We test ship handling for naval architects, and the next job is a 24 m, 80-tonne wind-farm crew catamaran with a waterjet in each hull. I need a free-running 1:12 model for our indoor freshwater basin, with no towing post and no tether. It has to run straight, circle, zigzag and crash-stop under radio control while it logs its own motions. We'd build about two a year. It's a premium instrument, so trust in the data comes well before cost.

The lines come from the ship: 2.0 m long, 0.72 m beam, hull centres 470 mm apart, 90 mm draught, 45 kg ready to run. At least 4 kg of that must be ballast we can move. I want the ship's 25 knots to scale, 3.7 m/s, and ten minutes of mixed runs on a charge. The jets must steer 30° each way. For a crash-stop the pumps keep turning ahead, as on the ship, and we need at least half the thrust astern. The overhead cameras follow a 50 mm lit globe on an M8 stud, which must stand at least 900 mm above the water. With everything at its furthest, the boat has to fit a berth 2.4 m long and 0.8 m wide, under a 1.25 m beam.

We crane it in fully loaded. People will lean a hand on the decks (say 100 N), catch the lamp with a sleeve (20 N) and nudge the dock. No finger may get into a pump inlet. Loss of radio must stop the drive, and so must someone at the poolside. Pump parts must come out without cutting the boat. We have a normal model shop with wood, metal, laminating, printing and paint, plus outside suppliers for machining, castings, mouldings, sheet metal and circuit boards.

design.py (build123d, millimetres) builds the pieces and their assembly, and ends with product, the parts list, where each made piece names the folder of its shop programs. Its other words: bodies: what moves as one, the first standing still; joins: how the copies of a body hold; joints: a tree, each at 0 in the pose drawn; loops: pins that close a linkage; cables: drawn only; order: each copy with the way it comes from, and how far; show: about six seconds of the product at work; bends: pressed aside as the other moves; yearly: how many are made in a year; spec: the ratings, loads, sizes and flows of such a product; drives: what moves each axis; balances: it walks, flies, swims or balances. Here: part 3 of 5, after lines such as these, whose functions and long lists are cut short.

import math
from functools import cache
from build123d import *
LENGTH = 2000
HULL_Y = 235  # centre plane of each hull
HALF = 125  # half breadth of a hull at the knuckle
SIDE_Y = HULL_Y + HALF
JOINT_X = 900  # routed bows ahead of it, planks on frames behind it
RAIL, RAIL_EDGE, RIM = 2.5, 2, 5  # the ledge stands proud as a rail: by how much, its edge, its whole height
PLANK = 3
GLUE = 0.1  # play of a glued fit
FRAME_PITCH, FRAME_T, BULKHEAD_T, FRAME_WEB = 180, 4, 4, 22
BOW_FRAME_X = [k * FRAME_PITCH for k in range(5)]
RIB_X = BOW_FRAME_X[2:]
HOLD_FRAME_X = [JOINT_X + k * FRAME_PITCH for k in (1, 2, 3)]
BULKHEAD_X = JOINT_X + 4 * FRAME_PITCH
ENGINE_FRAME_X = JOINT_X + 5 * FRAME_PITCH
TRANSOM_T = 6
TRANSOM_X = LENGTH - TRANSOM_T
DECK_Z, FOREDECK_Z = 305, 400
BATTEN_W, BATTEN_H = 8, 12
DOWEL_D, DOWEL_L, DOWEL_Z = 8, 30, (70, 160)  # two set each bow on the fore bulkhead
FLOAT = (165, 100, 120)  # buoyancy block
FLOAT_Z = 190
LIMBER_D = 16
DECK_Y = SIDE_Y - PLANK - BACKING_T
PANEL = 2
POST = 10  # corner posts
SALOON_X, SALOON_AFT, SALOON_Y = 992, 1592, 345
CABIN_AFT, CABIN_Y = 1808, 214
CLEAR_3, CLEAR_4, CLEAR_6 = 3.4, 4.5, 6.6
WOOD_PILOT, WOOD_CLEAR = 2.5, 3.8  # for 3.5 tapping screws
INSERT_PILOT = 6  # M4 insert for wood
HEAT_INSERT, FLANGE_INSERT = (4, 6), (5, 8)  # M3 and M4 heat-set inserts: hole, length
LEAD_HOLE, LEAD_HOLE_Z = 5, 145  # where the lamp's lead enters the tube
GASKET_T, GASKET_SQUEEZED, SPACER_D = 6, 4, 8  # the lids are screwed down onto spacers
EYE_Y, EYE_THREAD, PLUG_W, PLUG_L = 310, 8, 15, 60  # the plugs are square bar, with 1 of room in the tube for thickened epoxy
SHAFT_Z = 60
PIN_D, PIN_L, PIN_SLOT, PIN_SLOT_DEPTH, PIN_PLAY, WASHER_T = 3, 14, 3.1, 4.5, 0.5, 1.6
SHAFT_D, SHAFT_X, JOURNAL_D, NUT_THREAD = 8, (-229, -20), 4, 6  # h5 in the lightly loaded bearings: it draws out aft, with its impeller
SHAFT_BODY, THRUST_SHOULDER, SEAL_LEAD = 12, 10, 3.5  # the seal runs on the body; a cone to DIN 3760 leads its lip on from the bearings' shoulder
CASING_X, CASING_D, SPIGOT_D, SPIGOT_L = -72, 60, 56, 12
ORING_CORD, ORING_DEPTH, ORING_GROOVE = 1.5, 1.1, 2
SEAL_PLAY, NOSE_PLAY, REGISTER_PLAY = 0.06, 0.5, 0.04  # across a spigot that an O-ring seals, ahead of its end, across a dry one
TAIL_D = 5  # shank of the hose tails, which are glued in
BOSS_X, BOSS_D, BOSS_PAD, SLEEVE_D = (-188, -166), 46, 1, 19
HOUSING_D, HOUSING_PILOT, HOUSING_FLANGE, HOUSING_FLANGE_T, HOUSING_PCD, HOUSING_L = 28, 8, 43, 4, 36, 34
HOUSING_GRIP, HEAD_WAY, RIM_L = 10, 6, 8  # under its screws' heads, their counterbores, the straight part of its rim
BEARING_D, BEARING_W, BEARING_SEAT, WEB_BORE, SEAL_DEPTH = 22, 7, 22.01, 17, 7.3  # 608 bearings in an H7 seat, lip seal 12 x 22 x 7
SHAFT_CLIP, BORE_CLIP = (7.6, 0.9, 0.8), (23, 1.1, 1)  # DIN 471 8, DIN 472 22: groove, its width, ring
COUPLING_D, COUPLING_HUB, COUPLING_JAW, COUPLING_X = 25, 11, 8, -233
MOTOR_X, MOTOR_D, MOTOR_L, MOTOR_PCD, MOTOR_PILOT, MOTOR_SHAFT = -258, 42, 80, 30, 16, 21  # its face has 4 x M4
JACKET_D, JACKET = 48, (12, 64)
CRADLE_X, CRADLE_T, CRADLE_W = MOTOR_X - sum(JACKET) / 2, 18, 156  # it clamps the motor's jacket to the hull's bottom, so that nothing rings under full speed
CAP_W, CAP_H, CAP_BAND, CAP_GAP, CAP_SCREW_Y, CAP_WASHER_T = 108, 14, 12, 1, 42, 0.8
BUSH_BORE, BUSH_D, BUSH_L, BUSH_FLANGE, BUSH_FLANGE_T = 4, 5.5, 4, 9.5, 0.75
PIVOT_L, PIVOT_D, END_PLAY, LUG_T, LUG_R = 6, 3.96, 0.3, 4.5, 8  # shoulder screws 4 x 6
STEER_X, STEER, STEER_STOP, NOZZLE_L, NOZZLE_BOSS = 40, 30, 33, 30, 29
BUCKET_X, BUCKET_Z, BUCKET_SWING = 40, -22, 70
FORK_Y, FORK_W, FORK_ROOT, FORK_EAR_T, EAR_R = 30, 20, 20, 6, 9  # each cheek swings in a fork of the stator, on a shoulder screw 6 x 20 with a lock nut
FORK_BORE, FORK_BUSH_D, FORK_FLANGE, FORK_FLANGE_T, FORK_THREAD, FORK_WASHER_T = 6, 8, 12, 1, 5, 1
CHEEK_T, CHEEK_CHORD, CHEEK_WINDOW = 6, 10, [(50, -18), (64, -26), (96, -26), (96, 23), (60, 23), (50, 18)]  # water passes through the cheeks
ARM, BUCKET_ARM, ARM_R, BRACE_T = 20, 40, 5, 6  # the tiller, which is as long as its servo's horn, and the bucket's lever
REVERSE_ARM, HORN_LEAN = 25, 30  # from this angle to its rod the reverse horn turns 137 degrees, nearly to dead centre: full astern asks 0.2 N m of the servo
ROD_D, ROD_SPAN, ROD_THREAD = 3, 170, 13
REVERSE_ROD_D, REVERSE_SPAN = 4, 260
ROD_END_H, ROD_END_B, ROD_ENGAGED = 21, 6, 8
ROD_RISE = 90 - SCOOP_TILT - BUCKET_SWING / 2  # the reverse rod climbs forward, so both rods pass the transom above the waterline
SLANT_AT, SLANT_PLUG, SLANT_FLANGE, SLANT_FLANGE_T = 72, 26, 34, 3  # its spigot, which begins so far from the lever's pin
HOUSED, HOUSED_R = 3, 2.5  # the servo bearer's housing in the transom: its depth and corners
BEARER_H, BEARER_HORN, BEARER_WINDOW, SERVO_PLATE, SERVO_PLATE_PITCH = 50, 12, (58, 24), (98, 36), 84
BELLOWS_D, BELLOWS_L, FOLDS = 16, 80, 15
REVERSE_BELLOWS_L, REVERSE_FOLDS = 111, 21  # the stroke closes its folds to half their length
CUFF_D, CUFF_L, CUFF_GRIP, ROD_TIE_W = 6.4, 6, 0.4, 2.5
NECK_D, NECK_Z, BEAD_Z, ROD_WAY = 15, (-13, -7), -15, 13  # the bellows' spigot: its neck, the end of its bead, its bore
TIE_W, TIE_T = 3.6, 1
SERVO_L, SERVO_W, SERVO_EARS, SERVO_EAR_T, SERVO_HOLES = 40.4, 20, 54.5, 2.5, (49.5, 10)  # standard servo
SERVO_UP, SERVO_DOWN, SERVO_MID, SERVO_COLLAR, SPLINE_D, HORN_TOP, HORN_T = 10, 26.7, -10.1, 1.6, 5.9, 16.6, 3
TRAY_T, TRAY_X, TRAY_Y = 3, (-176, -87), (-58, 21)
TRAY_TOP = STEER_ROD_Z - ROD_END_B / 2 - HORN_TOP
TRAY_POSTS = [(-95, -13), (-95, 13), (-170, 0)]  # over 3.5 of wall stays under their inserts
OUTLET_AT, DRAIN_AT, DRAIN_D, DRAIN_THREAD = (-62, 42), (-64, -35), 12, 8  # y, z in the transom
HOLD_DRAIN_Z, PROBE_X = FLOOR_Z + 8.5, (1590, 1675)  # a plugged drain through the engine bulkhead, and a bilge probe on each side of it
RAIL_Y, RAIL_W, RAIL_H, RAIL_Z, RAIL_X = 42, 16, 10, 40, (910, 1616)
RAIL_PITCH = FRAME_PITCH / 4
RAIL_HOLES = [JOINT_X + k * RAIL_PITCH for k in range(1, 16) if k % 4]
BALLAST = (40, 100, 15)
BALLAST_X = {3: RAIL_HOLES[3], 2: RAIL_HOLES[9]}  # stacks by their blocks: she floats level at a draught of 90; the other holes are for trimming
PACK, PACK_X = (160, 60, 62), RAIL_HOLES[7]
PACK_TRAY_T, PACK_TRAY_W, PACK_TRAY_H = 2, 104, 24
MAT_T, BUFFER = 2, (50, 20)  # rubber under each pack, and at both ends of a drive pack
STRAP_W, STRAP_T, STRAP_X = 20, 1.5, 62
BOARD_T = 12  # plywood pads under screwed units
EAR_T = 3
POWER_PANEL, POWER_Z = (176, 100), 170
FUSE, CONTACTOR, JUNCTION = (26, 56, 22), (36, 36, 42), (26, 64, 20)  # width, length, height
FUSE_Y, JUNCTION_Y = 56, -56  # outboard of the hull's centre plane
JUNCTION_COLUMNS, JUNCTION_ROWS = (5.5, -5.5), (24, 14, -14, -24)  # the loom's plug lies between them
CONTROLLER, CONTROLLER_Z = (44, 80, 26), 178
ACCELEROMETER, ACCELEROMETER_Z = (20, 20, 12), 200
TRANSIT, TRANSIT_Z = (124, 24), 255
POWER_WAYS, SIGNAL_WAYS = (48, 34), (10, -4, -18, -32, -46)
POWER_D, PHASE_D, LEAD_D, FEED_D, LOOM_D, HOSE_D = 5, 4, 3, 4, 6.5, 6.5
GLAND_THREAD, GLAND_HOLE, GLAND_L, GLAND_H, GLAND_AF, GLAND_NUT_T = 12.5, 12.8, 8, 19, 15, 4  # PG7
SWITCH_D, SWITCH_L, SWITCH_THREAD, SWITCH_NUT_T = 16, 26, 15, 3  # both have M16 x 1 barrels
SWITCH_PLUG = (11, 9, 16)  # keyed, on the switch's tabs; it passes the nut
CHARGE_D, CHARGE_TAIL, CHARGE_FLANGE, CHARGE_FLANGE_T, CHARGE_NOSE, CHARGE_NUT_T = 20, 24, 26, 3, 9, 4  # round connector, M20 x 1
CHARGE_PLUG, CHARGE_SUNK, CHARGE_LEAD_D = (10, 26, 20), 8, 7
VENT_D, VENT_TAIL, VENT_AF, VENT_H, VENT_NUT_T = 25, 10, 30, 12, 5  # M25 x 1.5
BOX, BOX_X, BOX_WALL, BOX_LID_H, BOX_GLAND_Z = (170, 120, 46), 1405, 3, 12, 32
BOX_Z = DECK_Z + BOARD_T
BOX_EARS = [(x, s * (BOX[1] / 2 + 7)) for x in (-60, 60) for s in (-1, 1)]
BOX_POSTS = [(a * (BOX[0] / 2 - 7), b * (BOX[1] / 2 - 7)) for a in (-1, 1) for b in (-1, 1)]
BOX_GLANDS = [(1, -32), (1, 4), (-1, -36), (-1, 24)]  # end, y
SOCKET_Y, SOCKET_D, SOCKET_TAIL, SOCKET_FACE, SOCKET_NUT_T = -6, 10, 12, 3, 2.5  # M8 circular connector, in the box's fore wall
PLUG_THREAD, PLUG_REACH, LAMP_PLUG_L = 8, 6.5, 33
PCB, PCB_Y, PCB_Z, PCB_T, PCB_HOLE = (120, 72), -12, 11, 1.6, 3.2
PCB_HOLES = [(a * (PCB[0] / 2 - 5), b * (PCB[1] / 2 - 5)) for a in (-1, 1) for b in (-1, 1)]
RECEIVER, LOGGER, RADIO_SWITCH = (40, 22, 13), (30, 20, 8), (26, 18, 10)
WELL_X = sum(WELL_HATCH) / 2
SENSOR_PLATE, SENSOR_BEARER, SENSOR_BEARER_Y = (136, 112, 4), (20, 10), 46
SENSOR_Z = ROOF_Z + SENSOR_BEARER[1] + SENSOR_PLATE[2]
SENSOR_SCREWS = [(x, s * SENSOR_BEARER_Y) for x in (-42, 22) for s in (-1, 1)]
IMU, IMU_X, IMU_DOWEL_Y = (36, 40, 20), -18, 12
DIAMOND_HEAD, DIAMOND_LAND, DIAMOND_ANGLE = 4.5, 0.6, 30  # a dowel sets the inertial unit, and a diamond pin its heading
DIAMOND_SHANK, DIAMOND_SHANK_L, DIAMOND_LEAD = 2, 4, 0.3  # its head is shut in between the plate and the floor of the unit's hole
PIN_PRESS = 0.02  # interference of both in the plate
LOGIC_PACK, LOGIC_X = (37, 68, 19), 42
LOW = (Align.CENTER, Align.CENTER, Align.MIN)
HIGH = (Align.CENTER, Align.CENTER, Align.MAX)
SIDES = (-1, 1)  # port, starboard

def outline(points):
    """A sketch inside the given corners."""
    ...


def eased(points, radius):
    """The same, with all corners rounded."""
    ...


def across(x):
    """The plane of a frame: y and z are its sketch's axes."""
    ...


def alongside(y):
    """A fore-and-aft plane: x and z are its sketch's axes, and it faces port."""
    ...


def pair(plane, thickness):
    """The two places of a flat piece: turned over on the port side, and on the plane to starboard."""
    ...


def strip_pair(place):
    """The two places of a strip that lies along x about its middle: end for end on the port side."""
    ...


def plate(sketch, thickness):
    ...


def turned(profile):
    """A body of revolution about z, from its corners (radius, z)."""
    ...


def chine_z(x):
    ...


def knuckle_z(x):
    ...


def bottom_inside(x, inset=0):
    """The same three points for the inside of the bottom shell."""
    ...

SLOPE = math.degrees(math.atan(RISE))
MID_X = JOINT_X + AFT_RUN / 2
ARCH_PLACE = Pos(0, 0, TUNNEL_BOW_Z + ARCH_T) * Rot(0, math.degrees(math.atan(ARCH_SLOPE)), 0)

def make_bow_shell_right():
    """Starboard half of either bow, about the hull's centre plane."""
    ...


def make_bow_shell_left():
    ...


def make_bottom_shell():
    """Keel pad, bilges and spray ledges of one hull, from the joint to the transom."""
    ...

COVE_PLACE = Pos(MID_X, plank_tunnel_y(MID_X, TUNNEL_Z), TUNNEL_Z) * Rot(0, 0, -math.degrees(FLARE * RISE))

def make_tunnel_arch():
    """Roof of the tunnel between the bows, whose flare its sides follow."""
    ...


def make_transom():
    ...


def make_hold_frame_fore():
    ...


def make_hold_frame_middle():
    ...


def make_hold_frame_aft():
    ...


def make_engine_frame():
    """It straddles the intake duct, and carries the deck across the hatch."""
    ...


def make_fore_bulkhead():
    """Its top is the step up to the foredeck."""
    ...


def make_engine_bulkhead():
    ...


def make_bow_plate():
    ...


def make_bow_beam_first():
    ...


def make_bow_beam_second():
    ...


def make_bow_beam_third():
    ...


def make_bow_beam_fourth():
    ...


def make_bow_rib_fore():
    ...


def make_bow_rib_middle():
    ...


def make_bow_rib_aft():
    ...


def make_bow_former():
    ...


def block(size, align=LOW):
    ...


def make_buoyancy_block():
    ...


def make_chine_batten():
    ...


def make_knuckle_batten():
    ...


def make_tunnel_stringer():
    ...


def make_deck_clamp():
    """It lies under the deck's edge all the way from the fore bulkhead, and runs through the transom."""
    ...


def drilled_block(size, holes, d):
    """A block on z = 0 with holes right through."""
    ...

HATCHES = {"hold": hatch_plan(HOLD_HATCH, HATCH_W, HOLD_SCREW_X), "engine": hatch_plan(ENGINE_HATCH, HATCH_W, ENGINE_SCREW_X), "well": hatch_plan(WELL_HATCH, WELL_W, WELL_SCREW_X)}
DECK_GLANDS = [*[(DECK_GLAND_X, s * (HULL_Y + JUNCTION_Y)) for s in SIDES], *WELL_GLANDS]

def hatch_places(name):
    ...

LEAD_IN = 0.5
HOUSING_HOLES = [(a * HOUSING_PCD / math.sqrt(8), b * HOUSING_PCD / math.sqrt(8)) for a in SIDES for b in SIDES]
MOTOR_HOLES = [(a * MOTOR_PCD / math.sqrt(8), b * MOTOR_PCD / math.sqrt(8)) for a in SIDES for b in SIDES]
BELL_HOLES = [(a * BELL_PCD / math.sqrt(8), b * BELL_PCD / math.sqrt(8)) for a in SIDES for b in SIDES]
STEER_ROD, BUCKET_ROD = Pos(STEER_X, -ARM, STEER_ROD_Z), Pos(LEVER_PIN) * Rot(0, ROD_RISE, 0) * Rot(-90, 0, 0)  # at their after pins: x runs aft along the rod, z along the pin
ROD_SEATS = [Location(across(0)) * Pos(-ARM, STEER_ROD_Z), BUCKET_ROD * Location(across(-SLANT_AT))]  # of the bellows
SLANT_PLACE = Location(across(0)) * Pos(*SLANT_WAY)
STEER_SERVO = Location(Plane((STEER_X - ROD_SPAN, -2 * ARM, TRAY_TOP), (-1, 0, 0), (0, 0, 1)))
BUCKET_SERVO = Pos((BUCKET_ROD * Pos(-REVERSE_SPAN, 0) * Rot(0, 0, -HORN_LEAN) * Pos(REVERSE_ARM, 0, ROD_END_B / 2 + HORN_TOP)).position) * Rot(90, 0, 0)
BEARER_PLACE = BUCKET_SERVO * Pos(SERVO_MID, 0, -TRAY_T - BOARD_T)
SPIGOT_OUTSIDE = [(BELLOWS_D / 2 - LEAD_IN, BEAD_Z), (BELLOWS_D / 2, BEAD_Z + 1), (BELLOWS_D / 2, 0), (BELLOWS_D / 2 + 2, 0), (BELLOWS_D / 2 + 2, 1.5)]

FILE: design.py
def make_reverse_spigot():
    """Bonded into the transom from inside; its neck climbs with the reverse rod."""
    neck, r = SLANT_PLACE.inverse() * ROD_SEATS[1], BELLOWS_D / 2
    with BuildPart() as spigot:
        with Locations(neck):
            add(turned([(0, BEAD_Z), *SPIGOT_OUTSIDE[:2], (r, SLANT_PLUG), (0, SLANT_PLUG)]))
            add(sleeve(BELLOWS_D + 2, NECK_D, *NECK_Z), mode=Mode.SUBTRACT)
        split(bisect_by=Plane.XY.offset(-TRANSOM_T), keep=Keep.BOTTOM)
        add(turned([(0, 0), (SLANT_PLUG / 2 - LEAD_IN, 0), (SLANT_PLUG / 2, -LEAD_IN), (SLANT_PLUG / 2, -TRANSOM_T), (0, -TRANSOM_T)]))
        with Locations((0, 0, -TRANSOM_T)):
            Cylinder(SLANT_FLANGE / 2, SLANT_FLANGE_T, align=HIGH)
        with Locations(neck):
            Hole(ROD_WAY / 2)
    return spigot.part


def folded(face, height, thickness, start, width):
    """A sheet on z = 0 from start along x, with a flange bent up whose outer face lies at x = face."""
    with BuildPart() as sheet:
        with BuildSketch(Plane.XZ) as section:
            add(outline([(start, 0), (face, 0), (face, height), (face - thickness, height), (face - thickness, thickness), (start, thickness)]))
            fillet(section.vertices().sort_by_distance((face, 0))[0], 2 * thickness)
            fillet(section.vertices().sort_by_distance((face - thickness, thickness))[0], thickness)
        extrude(amount=width / 2, both=True)
    return sheet.part


TRAY_PLACE = Pos(0, 0, TRAY_TOP - TRAY_T)
SERVO_SCREWS = [(SERVO_MID + a * SERVO_HOLES[0] / 2, b * SERVO_HOLES[1] / 2) for a in SIDES for b in SIDES]
BEARER_SCREWS = [(s * SERVO_PLATE_PITCH / 2, 0) for s in SIDES]


def servo_seat():
    """The window for a standard servo and its four M3 holes, about the middle of the case."""
    with BuildSketch() as seat:
        Rectangle(SERVO_L + 0.6, SERVO_W + 0.6)
        with GridLocations(*SERVO_HOLES, 2, 2):
            Circle(1.5)
    return seat.sketch


def make_servo_tray():
    """The steering servo stands in it."""
    with BuildSketch() as blank:
        add(eased([(TRAY_X[a], TRAY_Y[b]) for a, b in ((0, 0), (1, 0), (1, 1), (0, 1))], 5))
        with Locations((STEER_SERVO.position.X - SERVO_MID, STEER_SERVO.position.Y)):
            add(servo_seat(), mode=Mode.SUBTRACT)
        with Locations(*TRAY_POSTS):
            Circle(CLEAR_3 / 2, mode=Mode.SUBTRACT)
    return plate(blank.sketch, TRAY_T)


def make_servo_plate():
    """The reverse servo lies in it."""
    with BuildSketch() as blank:
        RectangleRounded(*SERVO_PLATE, 5)
        add(servo_seat(), mode=Mode.SUBTRACT)
        with Locations(*BEARER_SCREWS):
            Circle(CLEAR_4 / 2, mode=Mode.SUBTRACT)
    return plate(blank.sketch, TRAY_T)


def make_servo_bearer():
    """It carries the reverse servo under the engine hatch: housed in the transom, and let into the engine frame."""
    fore, aft = (x - LENGTH - BEARER_PLACE.position.X for x in (ENGINE_FRAME_X - BEARER_HORN, TRANSOM_X + HOUSED - GLUE))
    with BuildSketch() as blank:
        with Locations((fore, 0)):
            Rectangle(aft - fore, BEARER_H, align=(Align.MIN, Align.CENTER))
        RectangleRounded(*BEARER_WINDOW, 4, mode=Mode.SUBTRACT)
        with Locations(*BEARER_SCREWS):
            Circle(INSERT_PILOT / 2, mode=Mode.SUBTRACT)
    return plate(blank.sketch, BOARD_T)


CAP_SCREWS = [Location(Plane((s * CAP_SCREW_Y, -CAP_GAP / 2, CRADLE_T / 2), z_dir=(0, 1, 0))) for s in SIDES]  # on the cradle's top
CRADLE_PILOT_L = 14


def make_motor_cradle():
    """About the shaft. It is bedded in thickened epoxy, which sets with the motor clamped in it, so it doesn't strain the shaft's line."""
    keel, pull, edge = [(y, z - SHAFT_Z) for y, z in bottom_inside(LENGTH + CRADLE_X - CRADLE_T / 2, GLUE)]
    with BuildPart() as cradle:
        with BuildSketch() as web:
            with BuildLine():
                for s in SIDES:
                    Bezier(*[(s * y, z) for y, z in (keel, pull, edge)])
                for y, z in (keel, edge):
                    Line((-y, z), (y, z))
            make_face()
            with Locations((0, -CAP_GAP / 2)):
                Rectangle(CRADLE_W, SHAFT_Z, align=(Align.CENTER, Align.MAX), mode=Mode.INTERSECT)
            Circle(JACKET_D / 2, mode=Mode.SUBTRACT)
            with Locations((0, keel[1])):
                Circle(LIMBER_D / 2, mode=Mode.SUBTRACT)
            with Locations(*BELL_HOLES):  # a long key reaches the bell's lower screws
                Circle(HEAD_WAY / 2 + 1, mode=Mode.SUBTRACT)
            fillet([v for v in web.vertices() if math.hypot(v.X, v.Y) < JACKET_D / 2 + 1], 1.5)
        extrude(amount=CRADLE_T, dir=(0, 0, 1))
        with Locations(*CAP_SCREWS):
            Hole(INSERT_PILOT / 2, CRADLE_PILOT_L)
    return cradle.part


def make_cradle_cap():
    with BuildPart() as cap:
        with BuildSketch() as band:
            Circle(JACKET_D / 2 + CAP_BAND)
            Rectangle(CAP_W, 2 * CAP_H + CAP_GAP)
            fillet([v for v in band.vertices() if v.Y > CAP_H and abs(v.X) < CAP_SCREW_Y], 4)
            Circle(JACKET_D / 2, mode=Mode.SUBTRACT)
            split(bisect_by=alongside(CAP_GAP / 2), keep=Keep.BOTTOM)
        extrude(amount=CRADLE_T, dir=(0, 0, 1))
        with Locations(*CAP_SCREWS):
            Hole(CLEAR_4 / 2)
    return cap.part


# ================================================================ ballast, trays and pads
def make_ballast_rail():
    return drilled_block((RAIL_X[1] - RAIL_X[0], RAIL_W, RAIL_H), [(x - sum(RAIL_X) / 2, 0) for x in RAIL_HOLES], 6)  # M6


def make_ballast_block():
    return drilled_block(BALLAST, [(0, -RAIL_Y), (0, RAIL_Y)], CLEAR_6)


PACK_TRAY_FACE = PACK[0] / 2 + 2 * PACK_TRAY_T
PACK_SCREWS = [(a * RAIL_PITCH, b * RAIL_Y) for a in SIDES for b in SIDES]


def make_battery_tray():
    with BuildPart() as tray:
        add(folded(PACK_TRAY_FACE, PACK_TRAY_H, PACK_TRAY_T, 0, PACK_TRAY_W))
        fillet(tray.edges().filter_by(Axis.X).group_by(Axis.Z)[-1], 5)
        mirror(about=Plane.YZ)
        with Locations(*PACK_SCREWS):
            Hole(CLEAR_6 / 2)
        with BuildSketch():  # slots for the straps
            with GridLocations(2 * STRAP_X, PACK[1] + 3, 2, 2):
                SlotOverall(STRAP_W + 3, 3)
        extrude(amount=PACK_TRAY_T, mode=Mode.SUBTRACT)
    return tray.part


def mat(size):
    with BuildSketch() as blank:
        RectangleRounded(*size[:2], 4)
    return plate(blank.sketch, MAT_T)


def make_pack_mat():
    return mat(PACK)


def make_pack_buffer():
    return mat(BUFFER)


def make_logic_mat():
    return mat(LOGIC_PACK)


def ear_holes(size, at=0):
    """Where the two screws of a flanged unit go."""
    return [(at + s * (size[0] / 2 + 6), 0) for s in SIDES]


def pad(size, holes):
    with BuildSketch() as blank:
        RectangleRounded(*size, 6)
        with Locations(*holes):
            Circle(WOOD_PILOT / 2, mode=Mode.SUBTRACT)
    return plate(blank.sketch, BOARD_T)


POWER_HOLES = [*ear_holes(FUSE, FUSE_Y), *ear_holes(CONTACTOR), *ear_holes(JUNCTION, JUNCTION_Y)]


def make_power_panel():
    return pad(POWER_PANEL, POWER_HOLES)


def make_controller_pad():
    return pad((CONTROLLER[0] + 36, CONTROLLER[1]), ear_holes(CONTROLLER))


def make_sensor_pad():
    return pad((ACCELEROMETER[0] + 36, ACCELEROMETER[1] + 10), ear_holes(ACCELEROMETER))


def make_box_pad():
    return pad((BOX[0] - 20, BOX[1] + 38), BOX_EARS)


def make_cable_transit():
    """A rubber plug that seals the cables into the engine bulkhead."""
    with BuildSketch() as blank:
        SlotOverall(*TRANSIT)
        for ways, d in ((POWER_WAYS, POWER_D), (SIGNAL_WAYS[:3], FEED_D), (SIGNAL_WAYS[3:], LEAD_D)):
            with Locations(*[(y, 0) for y in ways]):
                Circle(d / 2 + GLUE, mode=Mode.SUBTRACT)
    return plate(blank.sketch, BULKHEAD_T)


def make_sensor_bearer():
    return drilled_block((SENSOR_PLATE[0], *SENSOR_BEARER), [(x, 0) for x, _ in SENSOR_SCREWS[::2]], WOOD_PILOT)


IMU_SCREWS, IMU_DOWELS = ear_holes(IMU, IMU_X), [(IMU_X, s * IMU_DOWEL_Y) for s in SIDES]
PIN_SEATS = [(at, d - PIN_PRESS) for at, d in zip(IMU_DOWELS, (PIN_D, DIAMOND_SHANK))]


def make_sensor_plate():
    with BuildSketch() as blank:
        RectangleRounded(*SENSOR_PLATE[:2], 6)
        for places, d in ((SENSOR_SCREWS, WOOD_CLEAR), (IMU_SCREWS, 3), *[([at], d) for at, d in PIN_SEATS]):
            with Locations(*places):
                Circle(d / 2, mode=Mode.SUBTRACT)
        with Locations(*[(LOGIC_X + s * (LOGIC_PACK[0] + 4) / 2, 0) for s in SIDES]):  # slots for the strap
            SlotOverall(STRAP_W + 4, 4, rotation=90, mode=Mode.SUBTRACT)
    return plate(blank.sketch, SENSOR_PLATE[2])


# ================================================================ bought parts
def socket_screw(d, length, head, height, key, domed=False):
    """The head bears on z = 0."""
    top = [(head / 2, 0.15 * height), (0.45 * head, 0.4 * height), (0.3 * head, height)] if domed else [(head / 2, 0.9 * height), (0.45 * head, height)]
    with BuildPart() as screw:
        add(turned([(0, -length), (0.39 * d, -length), (d / 2, 0.11 * d - length), (d / 2, 0), (head / 2, 0), *top, (0, height)]))
        with BuildSketch(Plane.XY.offset(height)):
            RegularPolygon(key / 2, 6, major_radius=False)
        extrude(amount=-0.55 * height, mode=Mode.SUBTRACT)
    return screw.part


def make_screw_m3x6():
    return socket_screw(3, 6, 5.5, 3, 2.5)


def make_screw_m3x8():
    return socket_screw(3, 8, 5.5, 3, 2.5)


def make_screw_m3x10():
    return socket_screw(3, 10, 5.5, 3, 2.5)


def make_screw_m3x16():
    return socket_screw(3, 16, 5.5, 3, 2.5)


def make_screw_m4x10():
    return socket_screw(4, 10, 7, 4, 3)


def make_screw_m4x12():
    return socket_screw(4, 12, 7, 4, 3)


def make_screw_m4x20():
    return socket_screw(4, 20, 7, 4, 3)


def make_screw_m4x25():
    return socket_screw(4, 25, 7, 4, 3)


def make_screw_m6x12():
    return socket_screw(6, 12, 10.5, 3.3, 4, domed=True)


def make_screw_m6x40():
    return socket_screw(6, 40, 10, 6, 5)


def make_screw_m6x55():
    return socket_screw(6, 55, 10, 6, 5)


def tapping_screw(d, length):
    head, height = 1.89 * d, 0.83 * d
    with BuildPart() as screw:
        add(turned([(0, -length), (0.1 * d, -length), (d / 2, 0.8 * d - length), (d / 2, 0), (head / 2, 0), (head / 2, 0.55 * height), (0.34 * head, height), (0, height)]))
        with Locations((0, 0, height)):
            for turn in (0, 90):
                Box(0.5 * head, 0.12 * head, height, rotation=(0, 0, turn), mode=Mode.SUBTRACT)
    return screw.part


def make_wood_screw():
    return tapping_screw(3.5, 13)


def make_mast_screw():
    return tapping_screw(3.5, 25)


def make_board_screw():
    return tapping_screw(2.9, 9.5)


def make_set_screw():
    with BuildPart() as screw:
        add(turned([(0, -5), (1.55, -5), (2, -4.5), (2, 0), (0, 0)]))
        with BuildSketch():
            RegularPolygon(1, 6, major_radius=False)
        extrude(amount=-2, mode=Mode.SUBTRACT)
    return screw.part


def hexagon(flats, height, bore=0):
    with BuildPart() as part:
        with BuildSketch():
            RegularPolygon(flats / 2, 6, major_radius=False)
            if bore:
                Circle(bore / 2, mode=Mode.SUBTRACT)
        extrude(amount=height)
    return part.part


def sleeve(outside, bore, z0, z1):
    return turned([(bore / 2, z0), (outside / 2, z0), (outside / 2, z1), (bore / 2, z1)])


def make_jam_nut():
    return hexagon(5.5, 2.4, 3)


def lock_nut(d, flats, body, height):
    with BuildPart() as nut:
        add(hexagon(flats, body, d))
        add(turned([(d / 2, body), (0.47 * flats, body), (0.4 * flats, height), (d / 2, height)]))
    return nut.part

def make_impeller_nut():
    return lock_nut(NUT_THREAD, 10, 5.2, 7)


def make_bucket_nut():
    return lock_nut(FORK_THREAD, 8, 4.7, 6.2)


def make_bucket_washer():
    return sleeve(10, 5.3, 0, FORK_WASHER_T)


def make_cap_washer():
    return sleeve(9, 4.3, 0, CAP_WASHER_T)


def make_impeller_washer():
    return sleeve(12, 6.4, 0, WASHER_T)


def dowel(length):
    with BuildPart() as pin:
        Cylinder(PIN_D / 2, length, align=LOW)
        chamfer(pin.edges().filter_by(GeomType.CIRCLE), 0.3)
    return pin.part


def make_drive_pin():
    return dowel(PIN_L)


def make_sensor_dowel():
    return dowel(8)


def make_diamond_pin():
    """Its shoulder seats on z = 0. The head bears on two lands along x, and is relieved toward the dowel."""
    land_x = math.sqrt(PIN_D**2 - DIAMOND_LAND**2) / 2
    with BuildPart() as pin:
        Cylinder(PIN_D / 2, DIAMOND_HEAD, align=LOW)
        Cylinder(DIAMOND_SHANK / 2, DIAMOND_SHANK_L, align=HIGH)
        rims = pin.edges().filter_by(GeomType.CIRCLE).sort_by(Axis.Z)
        chamfer([rims[0], rims[-1]], DIAMOND_LEAD)
        with BuildSketch():
            with Locations(Location((land_x, DIAMOND_LAND / 2), -DIAMOND_ANGLE)):
                Rectangle(2 * PIN_D, PIN_D / 2, align=(Align.MAX, Align.MIN))
            mirror(about=Plane.XZ)
            mirror(about=Plane.YZ)
        extrude(amount=DIAMOND_HEAD, mode=Mode.SUBTRACT)
    return pin.part


def make_heat_set_insert():
    return sleeve(HEAT_INSERT[0], 3, -HEAT_INSERT[1], 0)


def make_flange_insert():
    return sleeve(FLANGE_INSERT[0], 4, -FLANGE_INSERT[1], 0)


def make_bow_dowel():
    with BuildPart() as peg:
        Cylinder(DOWEL_D / 2, DOWEL_L)
        chamfer(peg.edges().filter_by(GeomType.CIRCLE), 1)
    return peg.part


def make_wood_insert():
    with BuildPart() as insert:
        add(turned([(2, -10), (2.6, -10), (4, -8), (4, 0), (2, 0)]))
        with BuildSketch():
            RegularPolygon(2.1, 6, major_radius=False)
        extrude(amount=-3, mode=Mode.SUBTRACT)
    return insert.part


def thumb_screw(length):
    with BuildPart() as screw:
        add(turned([(0, -length), (1.6, -length), (2, 0.4 - length), (2, 0), (7.6, 0), (8, 0.4), (8, 3.1), (7.6, 3.5), (0, 3.5)]))
        with PolarLocations(8, 24):  # knurl
            Box(0.7, 0.7, 3.5, rotation=(0, 0, 45), align=LOW, mode=Mode.SUBTRACT)
    return screw.part


def make_house_screw():
    return thumb_screw(16)


def make_hatch_screw():
    return thumb_screw(20)


def make_hatch_spacer():
    return sleeve(SPACER_D, 4.3, 0, GASKET_SQUEEZED)


def shoulder_screw(d, length, size, reach, head, height, key):
    """The shoulder's end lies on z = 0, and the thread under it."""
    r, neck = size / 2, 0.37 * size
    with BuildPart() as screw:
        add(turned([(0, -reach), (0.8 * r, -reach), (r, 0.2 * r - reach), (r, -r), (neck, -r), (neck, 0), (d / 2, 0), (d / 2, length), (head / 2, length), (head / 2, length + height - 0.3), (head / 2 - 0.3, length + height), (0, length + height)]))
        with BuildSketch(Plane.XY.offset(length + height)):
            RegularPolygon(key / 2, 6, major_radius=False)
        extrude(amount=-height / 2, mode=Mode.SUBTRACT)
    return screw.part


def make_shoulder_screw():
    return shoulder_screw(PIVOT_D, PIVOT_L, 3, 7, 7, 3, 2)


def make_bucket_screw():
    return shoulder_screw(FORK_BORE - REGISTER_PLAY, FORK_W, FORK_THREAD, 9.5, 10, 4.5, 3)


def flanged_bush(bore, d, length, flange, flange_t):
    low, r = flange_t - length, bore / 2 + 0.02
    return turned([(r, low), (d / 2 - 0.2, low), (d / 2, low + 0.5), (d / 2, 0), (flange / 2, 0), (flange / 2, flange_t), (r, flange_t)])


def make_plain_bush():
    return flanged_bush(BUSH_BORE, BUSH_D, BUSH_L, BUSH_FLANGE, BUSH_FLANGE_T)


def make_bucket_bush():
    return flanged_bush(FORK_BORE, FORK_BUSH_D, CHEEK_T + FORK_FLANGE_T, FORK_FLANGE, FORK_FLANGE_T)


def make_lifting_eye():
    with BuildPart() as eye:
        add(turned([(0, -13), (3.25, -13), (EYE_THREAD / 2, -12.25), (EYE_THREAD / 2, 0), (9.9, 0), (9.9, 2.7), (2.2, 6), (0, 6)]))
        with Locations(across(0) * Pos(0, 18)):
            Torus(14, 4)
    return eye.part


def make_drain_plug():
    with BuildPart() as plug:
        add(turned([(0, -8), (DRAIN_THREAD / 2, -8), (DRAIN_THREAD / 2, 0), (7, 0), (7, 1), (0, 1)]))
        with Locations((0, 0, 1)):
            add(hexagon(10, 4))
    return plug.part


def make_bearing_inner_ring():
    return sleeve(12.5, SHAFT_D, 0, BEARING_W)


def make_bearing_outer_ring():
    return turned([(6.35, 0.3), (9.4, 0.3), (9.4, 0), (BEARING_D / 2, 0), (BEARING_D / 2, BEARING_W), (9.4, BEARING_W), (9.4, BEARING_W - 0.3), (6.35, BEARING_W - 0.3)])


def make_lip_seal():
    """Its open side, toward +z, faces the water."""
    r, h = SHAFT_BODY / 2, (BEARING_D - SHAFT_BODY) / 2
    shape = [(0.93, 0), (1, 0.1), (1, 0.9), (0.93, 1), (0.76, 1), (0.72, 0.28), (0.3, 0.28), (0.25, 0.42), (0.3, 0.56), (0.41, 0.62), (0.36, 0.88), (0.23, 0.95), (0, 0.72), (0.205, 0.28), (0.22, 0)]
    return turned([(r + a * h, b * BEARING_W) for a, b in shape])


def make_shaft_circlip():
    r = SHAFT_CLIP[0] / 2
    with BuildSketch() as ring:
        with Locations((0, 0.3)):
            Circle(r + 1.2)
        with Locations((0, -r - 1)):
            RectangleRounded(6.6, 3.6, 1)
        Circle(r, mode=Mode.SUBTRACT)
        Rectangle(1.8, 3 * r, align=(Align.CENTER, Align.MAX), mode=Mode.SUBTRACT)
        with Locations((-2.1, -5.3), (2.1, -5.3)):
            Circle(0.6, mode=Mode.SUBTRACT)
    return plate(ring.sketch, SHAFT_CLIP[2])


def make_bore_circlip():
    r = BORE_CLIP[0] / 2
    with BuildSketch() as ring:
        Circle(r)
        with Locations((0, -0.5)):
            Circle(r - 2, mode=Mode.SUBTRACT)
        with Locations((-4.5, -8.2), (4.5, -8.2)):
            Circle(2)
            Circle(1, mode=Mode.SUBTRACT)
        Rectangle(5.1, 2 * r, align=(Align.CENTER, Align.MAX), mode=Mode.SUBTRACT)
    return plate(ring.sketch, BORE_CLIP[2])


def o_ring(part_d):
    """As it lies in its groove."""
    with BuildPart() as ring:
        Torus(part_d / 2 - ORING_DEPTH + ORING_CORD / 2, ORING_CORD / 2)
    return ring.part


def make_spigot_o_ring():
    return o_ring(SPIGOT_D)


def make_casing_o_ring():
    return o_ring(CASING_D)


def make_housing_o_ring():
    return o_ring(HOUSING_D)


def jaws(start, count, width, inner, outer):
    """Sectors of a ring, evenly spread."""
    with BuildSketch() as sketch:
        for k in range(count):
            add(outline([(0, 0), *[(2 * outer * math.cos(a), 2 * outer * math.sin(a)) for s in SIDES for a in [math.radians(start + 360 * k / count + s * width / 2)]]]))
        Circle(outer, mode=Mode.INTERSECT)
        Circle(inner, mode=Mode.SUBTRACT)
    return sketch.sketch


def make_coupling_hub():
    """About the middle of the coupling; slit, with its clamp screw."""
    back = COUPLING_JAW / 2
    with BuildPart() as hub:
        add(sleeve(COUPLING_D, SHAFT_D, back, back + COUPLING_HUB))
        with BuildSketch(Plane.XY.offset(back)):
            add(jaws(90, 2, 55, 6, COUPLING_D / 2))
        extrude(amount=0.5 - COUPLING_JAW)
        with Locations((0, 0, back + COUPLING_HUB / 2)):
            Box(COUPLING_D, 1, COUPLING_HUB, align=(Align.MIN, Align.CENTER, Align.CENTER), mode=Mode.SUBTRACT)
        with Locations(Plane((8, 4.5, back + COUPLING_HUB / 2), z_dir=(0, 1, 0))):
            Cylinder(3, 10, align=LOW, mode=Mode.SUBTRACT)
            add(socket_screw(3, 10, 5.5, 3, 2.5))
    return hub.part


def make_coupling_spider():
    with BuildPart() as spider:
        with BuildSketch():
            add(jaws(45, 4, 35, 5, COUPLING_D / 2 - 0.3))
            Circle(5.9)
        extrude(amount=COUPLING_JAW / 2, both=True)
    return spider.part


def barb(length):
    """A tail for 4 mm hose, standing on z = 0."""
    pitch = (length - 2) / 3
    return turned([(1.25, 0), (2, 0), *[p for k in range(3) for p in ((2, 2 + k * pitch), (2.4, 2 + k * pitch))], (1.9, length), (1.25, length)])


def make_water_outlet():
    with BuildPart() as outlet:
        add(sleeve(TAIL_D, 2.5, -TRANSOM_T, 0))
        add(sleeve(9, 2.5, 0, 4))
        with Locations((0, 0, 4)):
            add(barb(14))
    return outlet.part


NIPPLE_L = 12
JACKET_NIPPLES = (JACKET[0] + 8, JACKET[1] - 8)


def make_motor_case():
    """Its face lies on z = 0, and the can runs toward -z inside its water jacket."""
    r, jacket = MOTOR_D / 2, JACKET_D / 2
    outside = [(MOTOR_PILOT / 2, 2), (MOTOR_PILOT / 2, 0), (r - 1, 0), (r, -1), (r, -JACKET[0]), (jacket - 1, -JACKET[0]), (jacket, -JACKET[0] - 1), (jacket, 1 - JACKET[1]), (jacket - 1, -JACKET[1]), (r, -JACKET[1]), (r, 2 - MOTOR_L), (r - 2, -MOTOR_L)]
    inside = [(0, -MOTOR_L), (0, 3 - MOTOR_L), (4.03, 3 - MOTOR_L), (4.03, 10 - MOTOR_L), (10, 10 - MOTOR_L), (10, -10), (4.03, -10), (4.03, 2)]
    with BuildPart() as case:
        add(turned(outside + inside))
        with Locations(*MOTOR_HOLES):
            Hole(2, 8)
        with Locations(*[Plane((0, jacket - 0.5, -z), z_dir=(0, 1, 0)) for z in JACKET_NIPPLES]):
            add(barb(NIPPLE_L))
    return case.part


def make_motor_rotor():
    return turned([(0, MOTOR_SHAFT), (3.5, MOTOR_SHAFT), (4, MOTOR_SHAFT - 0.5), (4, -10.1), (9.5, -10.1), (9.5, 10.1 - MOTOR_L), (4, 10.1 - MOTOR_L), (4, 4 - MOTOR_L), (0, 4 - MOTOR_L)])


def make_servo_case():
    """The ears' underside lies on z = 0, and the output on the z axis."""
    with BuildPart() as case:
        with BuildSketch(Plane.XY.offset(-SERVO_DOWN)):
            with Locations((SERVO_MID, 0)):
                RectangleRounded(SERVO_L, SERVO_W, 1)
        extrude(amount=SERVO_DOWN + SERVO_UP)
        with BuildSketch():
            with Locations((SERVO_MID, 0)):
                RectangleRounded(SERVO_EARS, SERVO_W - 0.4, 1.6)
            with Locations(*SERVO_SCREWS):
                Circle(2.1, mode=Mode.SUBTRACT)
        extrude(amount=SERVO_EAR_T)
        for x, d in ((0, 13), (-8, 10)):
            with Locations((x, 0, SERVO_UP)):
                Cylinder(d / 2, SERVO_COLLAR, align=LOW)
        with Locations((0, 0, SERVO_UP + SERVO_COLLAR)):
            Hole(SPLINE_D / 2 + 0.05, 6)
    return case.part


def make_servo_output():
    with BuildPart() as output:
        add(turned([(0, SERVO_UP + SERVO_COLLAR - 5.9), (SPLINE_D / 2, SERVO_UP + SERVO_COLLAR - 5.9), (SPLINE_D / 2, HORN_TOP - 1.2), (1.5, HORN_TOP - 1.2), (1.5, HORN_TOP), (2.7, HORN_TOP), (2.4, HORN_TOP + 1.5), (0, HORN_TOP + 1.5)]))
    return output.part


def servo_horn(arm):
    """It points along x, and is tapped M3 at the arm's length."""
    with BuildPart() as horn:
        with BuildSketch(Plane.XY.offset(HORN_TOP)):
            SlotCenterPoint((arm / 2, 0), (0, 0), 7)
        extrude(amount=-HORN_T)
        with Locations((0, 0, HORN_TOP)):
            Cylinder(5, HORN_TOP - SERVO_UP - SERVO_COLLAR - 0.4, align=HIGH)
            with Locations((0, 0), (arm, 0)):
                Hole(1.5)
        with Locations((0, 0, HORN_TOP - 1.2)):
            Cylinder(SPLINE_D / 2, 5, align=HIGH, mode=Mode.SUBTRACT)
    return horn.part


def make_steering_horn():
    return servo_horn(ARM)


def make_reverse_horn():
    return servo_horn(REVERSE_ARM)


ROD_BALL = 7.94


def make_rod_end_body():
    """The ball's centre is the origin, its bore runs along z and the shank along x."""
    with BuildPart() as body:
        Cylinder(6, 4.5)
        with Locations(across(5)):
            Cylinder(2.5, ROD_END_H - 5, align=LOW)
        with Locations(across(ROD_END_H - 3)):
            add(hexagon(5.5, 3))
        with Locations(across(ROD_END_H)):
            Hole(ROD_D / 2, 10)
        Sphere(ROD_BALL / 2 + 0.03, mode=Mode.SUBTRACT)
    return body.part


def make_rod_end_ball():
    with BuildPart() as ball:
        Sphere(ROD_BALL / 2)
        Box(ROD_BALL + 1, ROD_BALL + 1, ROD_END_B, mode=Mode.INTERSECT)
        Hole(1.5)
    return ball.part


def bellows(length, count):
    """Its collar is stretched over the spigot's bead, and tied."""
    r, start = BELLOWS_D / 2, BEAD_Z - 3
    folds = [*[(r - k / count - 3 * (k % 2), start - (length + start) / count * k) for k in range(count)], (CUFF_D / 2, -length)]
    collar = [(NECK_D / 2, NECK_Z[1]), (NECK_D / 2, NECK_Z[0]), (r, NECK_Z[0]), (r, BEAD_Z)]
    outside = [(NECK_D / 2 + 1, NECK_Z[1]), (NECK_D / 2 + 1, NECK_Z[0] + 1), (r + 1, NECK_Z[0] + 0.5), (r + 1, BEAD_Z - 0.5), *folds]
    return turned([*outside, *[(a - 1, z) for a, z in folds[::-1]], *collar[::-1]])


def cuff(length, rod):
    """The end of a bellows that moves: it is stretched over the rod, and tied."""
    return sleeve(CUFF_D, rod - CUFF_GRIP, -length - CUFF_L, -length)


def make_bellows():
    return bellows(BELLOWS_L, FOLDS)


def make_bellows_cuff():
    return cuff(BELLOWS_L, ROD_D)


def make_reverse_bellows():
    return bellows(REVERSE_BELLOWS_L, REVERSE_FOLDS)


def make_reverse_cuff():
    return cuff(REVERSE_BELLOWS_L, REVERSE_ROD_D)


def cable_tie(d, width):
    with BuildPart() as tie:
        add(sleeve(d + 2 * TIE_T, d, -width / 2, width / 2))
        with Locations((0, (d + TIE_T) / 2)):  # its head
            Box(width + 1.4, width + 0.4, width, align=(Align.CENTER, Align.MIN, Align.CENTER))
    return tie.part


def make_bellows_tie():
    return cable_tie(NECK_D + 2, TIE_W)


def make_rod_tie():
    return cable_tie(CUFF_D - CUFF_GRIP, ROD_TIE_W)


def flanged_unit(size, corner=3):
    """A case on z = 0, with a screw ear at each side."""
    with BuildPart() as unit:
        with BuildSketch():
            RectangleRounded(size[0], size[1], corner)
        extrude(amount=size[2])
        chamfer(unit.edges().group_by(Axis.Z)[-1], 1)
        with BuildSketch():
            SlotOverall(size[0] + 22, 11)
            with Locations(*ear_holes(size)):
                Circle(WOOD_CLEAR / 2, mode=Mode.SUBTRACT)
        extrude(amount=EAR_T)
    return unit.part


def make_fuse_holder():
    with BuildPart() as holder:
        add(flanged_unit(FUSE))
        with Locations((0, 0, FUSE[2])):  # the lid over the fuse
            Box(FUSE[0] - 8, FUSE[1] - 16, 3, align=LOW)
    return holder.part


STUD_Y, STUD_H = 9, 9


def make_contactor():
    with BuildPart() as contactor:
        add(flanged_unit(CONTACTOR, CONTACTOR[0] / 2 - 1))
        with Locations(*[(s * STUD_Y, 0, CONTACTOR[2]) for s in SIDES]):
            add(hexagon(9, 4))
            Cylinder(2.5, STUD_H, align=LOW)
    return contactor.part


def make_junction_block():
    with BuildPart() as junction:
        add(flanged_unit(JUNCTION))
        with Locations((0, 0, JUNCTION[2])):  # keyed plugs, and the loom's of 18 poles
            Box(22, 14, 5, align=LOW)
            with Locations(*[(x, y) for x in JUNCTION_COLUMNS for y in JUNCTION_ROWS]):
                Box(8, 6, 5, align=LOW)
    return junction.part


def make_speed_controller():
    with BuildPart() as controller:
        add(flanged_unit(CONTROLLER))
        with Locations((0, 0, CONTROLLER[2])):
            with GridLocations(7, 0, 5, 1):  # ribs of the cooling plate
                Box(3, CONTROLLER[1] - 40, 2, align=LOW)
            with Locations(*[(0, s * (CONTROLLER[1] / 2 - 10)) for s in SIDES]):
                add(barb(NIPPLE_L))
    return controller.part


def make_accelerometer():
    return flanged_unit(ACCELEROMETER)


def make_inertial_unit():
    with BuildPart() as unit:
        add(flanged_unit(IMU))
        with Locations(*[(0, s * IMU_DOWEL_Y) for s in SIDES]):
            Cylinder(PIN_D / 2 + 0.02, 5, align=LOW, mode=Mode.SUBTRACT)
    return unit.part


def rounded_case(size, radius):
    with BuildPart() as case:
        Box(*size, align=LOW)
        fillet(case.edges().filter_by(Axis.Z), radius)
    return case.part


PACK_PLUG, PACK_PLUG_Z = (22, 22, 11), 52
LOGIC_PLUG, LOGIC_PLUG_Z = (10, 12, 5), 5


def make_drive_pack():
    with BuildPart() as pack:
        add(rounded_case(PACK, 4))
        with Locations((PACK[0] / 2, 0, PACK_PLUG_Z)):  # XT90 socket
            Box(*PACK_PLUG, mode=Mode.SUBTRACT)
        with Locations((0, 0, PACK[2])):  # socket for charging and balancing
            Box(*CHARGE_PLUG[:2], CHARGE_SUNK, align=HIGH, mode=Mode.SUBTRACT)
    return pack.part


def make_pack_plug():
    return block(PACK_PLUG, Align.CENTER)


def make_charge_plug():
    return block(CHARGE_PLUG)


def make_logic_pack():
    with BuildPart() as pack:
        add(rounded_case(LOGIC_PACK, 3))
        with Locations(*[(0, s * LOGIC_PACK[1] / 2, LOGIC_PLUG_Z) for s in SIDES]):  # balance socket and XT30 socket
            Box(*LOGIC_PLUG, mode=Mode.SUBTRACT)
    return pack.part


def make_logic_plug():
    return block(LOGIC_PLUG, Align.CENTER)


def make_receiver():
    return rounded_case(RECEIVER, 2)


def make_logger():
    return rounded_case(LOGGER, 1)


def make_radio_switch():
    return rounded_case(RADIO_SWITCH, 1)


def make_bilge_probe():
    return rounded_case((24, 14, 10), 3)


def strap(width, height, under):
    """A closed band about x, round a pack that stands on z = 0 and the sheet under it."""
    with BuildPart() as band:
        with BuildSketch(across(0)):
            with Locations((0, (height - under) / 2)):
                RectangleRounded(width + 2 * STRAP_T, height + under + 2 * STRAP_T, STRAP_T)
                Rectangle(width, height + under, mode=Mode.SUBTRACT)
        extrude(amount=STRAP_W / 2, both=True)
    return band.part


def make_pack_strap():
    return strap(PACK[1], PACK[2], MAT_T + PACK_TRAY_T)


def make_logic_strap():
    return strap(LOGIC_PACK[0], LOGIC_PACK[2], MAT_T + SENSOR_PLATE[2])


def make_cable_gland():
    bore = LOOM_D + 2 * GLUE
    with BuildPart() as gland:
        add(turned([(bore / 2, -GLAND_L), (GLAND_THREAD / 2, -GLAND_L), (GLAND_THREAD / 2, 6), (7.2, 6), (7.2, GLAND_H - 4), (5, GLAND_H), (bore / 2, GLAND_H)]))
        for z, height in ((0, 4), (6, 6)):
            with Locations((0, 0, z)):
                add(hexagon(GLAND_AF, height, bore))
    return gland.part


def make_lead_bush():
    return turned([(LEAD_D / 2 + GLUE, -2), (LEAD_HOLE / 2, -2), (LEAD_HOLE / 2, 0), (LEAD_HOLE / 2 + 1, 0), (LEAD_HOLE / 2 + 1, 1), (LEAD_D / 2 + GLUE, 1)])


def make_gland_nut():
    return hexagon(GLAND_AF + 2, GLAND_NUT_T, GLAND_THREAD)


def make_key_switch():
    return turned([(0, -SWITCH_L), (SWITCH_D / 2, -SWITCH_L), (SWITCH_D / 2, 0), (12, 0), (12, 3), (7, 5), (4, 11), (0, 11)])


def make_switch_plug():
    return block(SWITCH_PLUG, HIGH)


def make_switch_nut():
    return hexagon(19, SWITCH_NUT_T, SWITCH_D)


def make_logic_switch():
    return turned([(0, -SWITCH_L), (SWITCH_D / 2, -SWITCH_L), (SWITCH_D / 2, 0), (9, 0), (9, 1), (8, 2), (6, 2), (6, -2), (0, -2)])


def make_logic_button():
    return turned([(0, -2), (5.9, -2), (5.9, 3), (5.4, 3.5), (0, 3.5)])


def make_lamp_socket():
    """Its flange bears on z = 0."""
    return turned([(0, -SOCKET_TAIL), (SOCKET_D / 2, -SOCKET_TAIL), (SOCKET_D / 2, 0), (6.5, 0), (6.5, SOCKET_FACE), (PLUG_THREAD / 2, SOCKET_FACE), (PLUG_THREAD / 2, SOCKET_FACE - 7), (0, SOCKET_FACE - 7)])


def make_socket_nut():
    return hexagon(12, SOCKET_NUT_T, SOCKET_D)


def make_logic_cap():
    return turned([(0, -PLUG_REACH), (PLUG_THREAD / 2, -PLUG_REACH), (PLUG_THREAD / 2, 0), (6, 0), (6, 5), (5, 6), (0, 6)])


def make_charge_socket():
    """Its flange bears on z = 0; the lead is potted into its tail."""
    r, flange, top = CHARGE_D / 2, CHARGE_FLANGE / 2, CHARGE_FLANGE_T + CHARGE_NOSE
    tail = [(0, -CHARGE_TAIL), (r - 2, -CHARGE_TAIL), (r - 2, -CHARGE_TAIL / 2), (r, -CHARGE_TAIL / 2)]
    return turned([*tail, (r, 0), (flange, 0), (flange, CHARGE_FLANGE_T), (r, CHARGE_FLANGE_T), (r, top), (r - 2, top), (r - 2, CHARGE_FLANGE_T), (0, CHARGE_FLANGE_T)])


def make_charge_cap():
    r, outside = CHARGE_D / 2, CHARGE_FLANGE / 2
    return turned([(0, CHARGE_NOSE), (r, CHARGE_NOSE), (r, 1), (outside, 1), (outside, CHARGE_NOSE + 2), (outside - 1, CHARGE_NOSE + 3), (0, CHARGE_NOSE + 3)])


def make_charge_nut():
    return hexagon(24, CHARGE_NUT_T, CHARGE_D)


def make_hold_vent():
    """It breathes through a membrane under its cap; the gas of a failing pack blows the cap off."""
    with BuildPart() as vent:
        add(turned([(0, -VENT_TAIL), (VENT_D / 2, -VENT_TAIL), (VENT_D / 2, 0), (VENT_AF / 2 - 1, 0), (VENT_AF / 2 - 1, VENT_H - 1), (VENT_AF / 2 - 2, VENT_H), (0, VENT_H)]))
        add(hexagon(VENT_AF, 4))
        with Locations((0, 0, VENT_H - 2)):
            Cylinder(VENT_D / 2 - 3, VENT_H + VENT_TAIL, align=HIGH, mode=Mode.SUBTRACT)
        with Locations((0, 0, VENT_H - 4)), PolarLocations(VENT_D / 2, 6):
            Box(8, 6, 2, mode=Mode.SUBTRACT)
    return vent.part


def make_vent_nut():
    return hexagon(VENT_AF, VENT_NUT_T, VENT_D)


def make_lamp_plug():
    """Its ring bears on z = 0."""
    end = LAMP_PLUG_L - PLUG_REACH
    return turned([(0, -PLUG_REACH), (PLUG_THREAD / 2, -PLUG_REACH), (PLUG_THREAD / 2, 0), (5, 0), (5, end - 10), (3, end), (0, end)])


def make_pull_key():
    """A magnet holds this cap on the switch's cone; a lanyard pulls it off upward or over the bulwark, and opens the contactors' circuit."""
    with BuildPart() as key:
        add(turned([(0, 6), (4, 6), (7, 0), (10, 0), (10, 9), (8, 11), (0, 11)]))
        with Locations(across(0) * Pos(0, 17)):
            Torus(6, 2)
    return key.part


def box_shell(height):
    """Walls and corner posts of the control box, on its floor."""
    with BuildPart() as shell:
        add(rounded_case((*BOX[:2], height), 7))
        with Locations((0, 0, BOX_WALL)):
            add(rounded_case((BOX[0] - 2 * BOX_WALL, BOX[1] - 2 * BOX_WALL, height), 4), mode=Mode.SUBTRACT)
        with Locations(*BOX_POSTS):
            Cylinder(5.5, height, align=LOW)
    return shell.part


def box_gland_places():
    return [Location(Plane((end * BOX[0] / 2, y, BOX_GLAND_Z), (0, 1, 0), (end, 0, 0))) for end, y in BOX_GLANDS]


SOCKET_SEAT = Location(Plane((-BOX[0] / 2, SOCKET_Y, BOX_GLAND_Z), (0, 1, 0), (-1, 0, 0)))


def make_control_box():
    with BuildPart() as box:
        add(box_shell(BOX[2]))
        with Locations(*[(x, y, BOX[2]) for x, y in BOX_POSTS]):
            Hole(2, 15)
        with BuildSketch():
            with Locations(*[(x, y - math.copysign(3, y)) for x, y in BOX_EARS]):
                RectangleRounded(14, 18, 4)
            with Locations(*BOX_EARS):
                Circle(WOOD_CLEAR / 2, mode=Mode.SUBTRACT)
        extrude(amount=EAR_T)
        with Locations(*[(x, PCB_Y + y, PCB_Z) for x, y in PCB_HOLES]):
            Cylinder(3.5, PCB_Z - 1, align=HIGH)
            Hole(1.15, PCB_Z - 2)
        for seats, d in ((box_gland_places(), GLAND_HOLE), ([SOCKET_SEAT], SOCKET_D + 0.2)):
            with Locations(*seats):
                Hole(d / 2, BOX_WALL + 1)
    return box.part


def make_control_box_lid():
    """Upside down."""
    with BuildPart() as lid:
        add(box_shell(BOX_LID_H))
        with Locations(*BOX_POSTS):
            Hole(CLEAR_4 / 2)
    return lid.part


def make_control_board():
    with BuildSketch() as blank:
        RectangleRounded(*PCB, 3)
        with Locations(*PCB_HOLES):
            Circle(PCB_HOLE / 2, mode=Mode.SUBTRACT)
    return plate(blank.sketch, PCB_T)


# ================================================================ places; port comes before starboard
def facing(point, way, along=None):
    """A place whose z axis points the given way."""
    return Location(Plane(origin=point, x_dir=along, z_dir=way))


def placed(piece, places, within=(Pos(),)):
    """Copies of a piece at each place within each of the given frames."""
    return [frame * place * piece for frame in within for place in places]


def level(points, z):
    return [Pos(x, y, z) for x, y in points]


def station(x):
    return Location(across(x))


UP, DOWN, AFT, FORWARD, TO_PORT, TO_STARBOARD = (0, 0, 1), (0, 0, -1), (1, 0, 0), (-1, 0, 0), (0, -1, 0), (0, 1, 0)
HULLS = [Pos(0, s * HULL_Y, 0) for s in SIDES]
JETS = [Pos(LENGTH, s * HULL_Y, SHAFT_Z) for s in SIDES]
HORNS = [STEER_SERVO * Rot(0, 0, -90), BUCKET_SERVO * Rot(0, 0, 180 - ROD_RISE + HORN_LEAN)]
RODS = [STEER_ROD * station(-ROD_SPAN / 2), BUCKET_ROD * station(-REVERSE_SPAN / 2)]
ROD_ENDS = [STEER_ROD * Pos(-ROD_SPAN, 0), STEER_ROD * Rot(0, 0, 180), BUCKET_ROD * Pos(-REVERSE_SPAN, 0) * Rot(180, 0, 0), BUCKET_ROD * Rot(0, 0, 180)]  # at the servo, at the jet
ROD_TIES = [seat * Pos(0, 0, -length - CUFF_L / 2) * Rot(0, 0, turn) for seat, length, turn in zip(ROD_SEATS, (BELLOWS_L, REVERSE_BELLOWS_L), (0, 180))]
PIVOTS = [facing((STEER_X, 0, s * NOZZLE_BOSS), (0, 0, s)) for s in SIDES]
FORKS = [facing((BUCKET_X, s * FORK_Y, BUCKET_Z), (0, s, 0), UP) for s in SIDES]
CRADLE_PLACE = station(CRADLE_X - CRADLE_T / 2)
CAP_SEATS = [CRADLE_PLACE * seat for seat in CAP_SCREWS]
HOUSING_SEATS = [facing((BOSS_X[0], y, z), FORWARD) for y, z in HOUSING_HOLES]
HATCH_SCREWS = [place * Pos(x, y, 0) for name in HATCHES for place in hatch_places(name) for x, y in HATCHES[name][2]]
POST_IN = PANEL + POST / 2
SALOON_POSTS = [(x, s * (y - POST_IN)) for x, y in ((SALOON_X + POST_IN, SALOON_Y), (SALOON_AFT - POST_IN, SALOON_Y), (SALOON_AFT + POST / 2, CABIN_Y)) for s in SIDES]
BALLAST_Z = RAIL_Z + RAIL_H
BALLAST_PLACES = [Pos(x, 0, BALLAST_Z + layer * BALLAST[2]) for layer in range(max(BALLAST_X)) for count, x in BALLAST_X.items() if layer < count]
STACK_SCREWS = {count: [Pos(x, s * RAIL_Y, BALLAST_Z + count * BALLAST[2]) for s in SIDES] for count, x in BALLAST_X.items()}
DRAINS = [station(0) * Pos(*DRAIN_AT), station(BULKHEAD_X + BULKHEAD_T - LENGTH) * Pos(0, HOLD_DRAIN_Z - SHAFT_Z)]
POWER_PANELS = [facing((BULKHEAD_X, s * HULL_Y, POWER_Z), FORWARD, (0, s, 0)) for s in SIDES]
CONTROLLER_PADS = [facing((BULKHEAD_X + BULKHEAD_T, s * HULL_Y, CONTROLLER_Z), AFT, TO_STARBOARD) for s in SIDES]
SENSOR_PADS = [*[facing((JOINT_X + BULKHEAD_T, s * HULL_Y, ACCELEROMETER_Z), AFT, TO_STARBOARD) for s in SIDES], facing((TRANSOM_X, -HULL_Y, ACCELEROMETER_Z), FORWARD, TO_STARBOARD)]
ON_BOX, ON_PLATE = Pos(BOX_X, 0, BOX_Z), Pos(WELL_X, 0, SENSOR_Z)
RADIO_Y, RECEIVER_X, LOGGER_X, RADIO_SWITCH_X = 41, -20, 30, -56  # in the box
GLANDS = [  # place, wall
    *[(place, PLANK) for place in level(DECK_GLANDS, DECK_Z)],
    *[(ON_BOX * place, BOX_WALL) for place in box_gland_places()],
]

if __name__ == "__main__":
    assembly = Compound(children=[
        *placed(make_bow_shell_left(), HULLS),  # Bow shell left
        *placed(make_bow_shell_right(), HULLS),  # Bow shell right
        *placed(make_bow_rib_fore(), [station(RIB_X[0])], HULLS),  # Bow rib fore
        *placed(make_bow_rib_middle(), [station(RIB_X[1])], HULLS),  # Bow rib middle
        *placed(make_bow_rib_aft(), [station(RIB_X[2])], HULLS),  # Bow rib aft
        *placed(make_bow_former(), [station(JOINT_X - BULKHEAD_T)], HULLS),  # Bow former
        *placed(make_bow_dowel(), [station(JOINT_X) * Pos(0, z) for z in DOWEL_Z], HULLS),  # Bow dowel
        *placed(make_buoyancy_block(), [Pos(RIB_X[2] + x, 0, FLOAT_Z) for x in (-FLOAT[0], FRAME_T)], HULLS),  # Buoyancy block
        ARCH_PLACE * make_tunnel_arch(),  # Tunnel arch-1
        station(BOW_FRAME_X[0]) * make_bow_plate(),  # Bow plate-1
        station(BOW_FRAME_X[1]) * make_bow_beam_first(),  # Bow beam first-1
        station(BOW_FRAME_X[2]) * make_bow_beam_second(),  # Bow beam second-1
        station(BOW_FRAME_X[3]) * make_bow_beam_third(),  # Bow beam third-1
        station(BOW_FRAME_X[4]) * make_bow_beam_fourth(),  # Bow beam fourth-1
        *placed(make_bottom_shell(), HULLS),  # Bottom shell
        station(JOINT_X) * make_fore_bulkhead(),  # Fore bulkhead-1
        station(HOLD_FRAME_X[0]) * make_hold_frame_fore(),  # Hold frame fore-1
        station(HOLD_FRAME_X[1]) * make_hold_frame_middle(),  # Hold frame middle-1
        station(HOLD_FRAME_X[2]) * make_hold_frame_aft(),  # Hold frame aft-1
        station(BULKHEAD_X) * make_engine_bulkhead(),  # Engine bulkhead-1
        station(ENGINE_FRAME_X) * make_engine_frame(),  # Engine frame-1
        station(TRANSOM_X) * make_transom(),  # Transom-1

        *placed(make_chine_batten(), strip_pair(Pos(MID_X, HALF, chine_z(MID_X) + RIM + GLUE) * Rot(0, SLOPE, 0)), HULLS),  # Chine batten
        *placed(make_knuckle_batten(), strip_pair(Pos(MID_X, SIDE_Y, knuckle_z(MID_X)) * Rot(0, SLOPE, 0))),  # Knuckle batten
        *placed(make_tunnel_stringer(), strip_pair(COVE_PLACE)),  # Tunnel stringer
        *placed(make_deck_clamp(), pair(alongside(DECK_Y), BATTEN_W)),  # Deck clamp
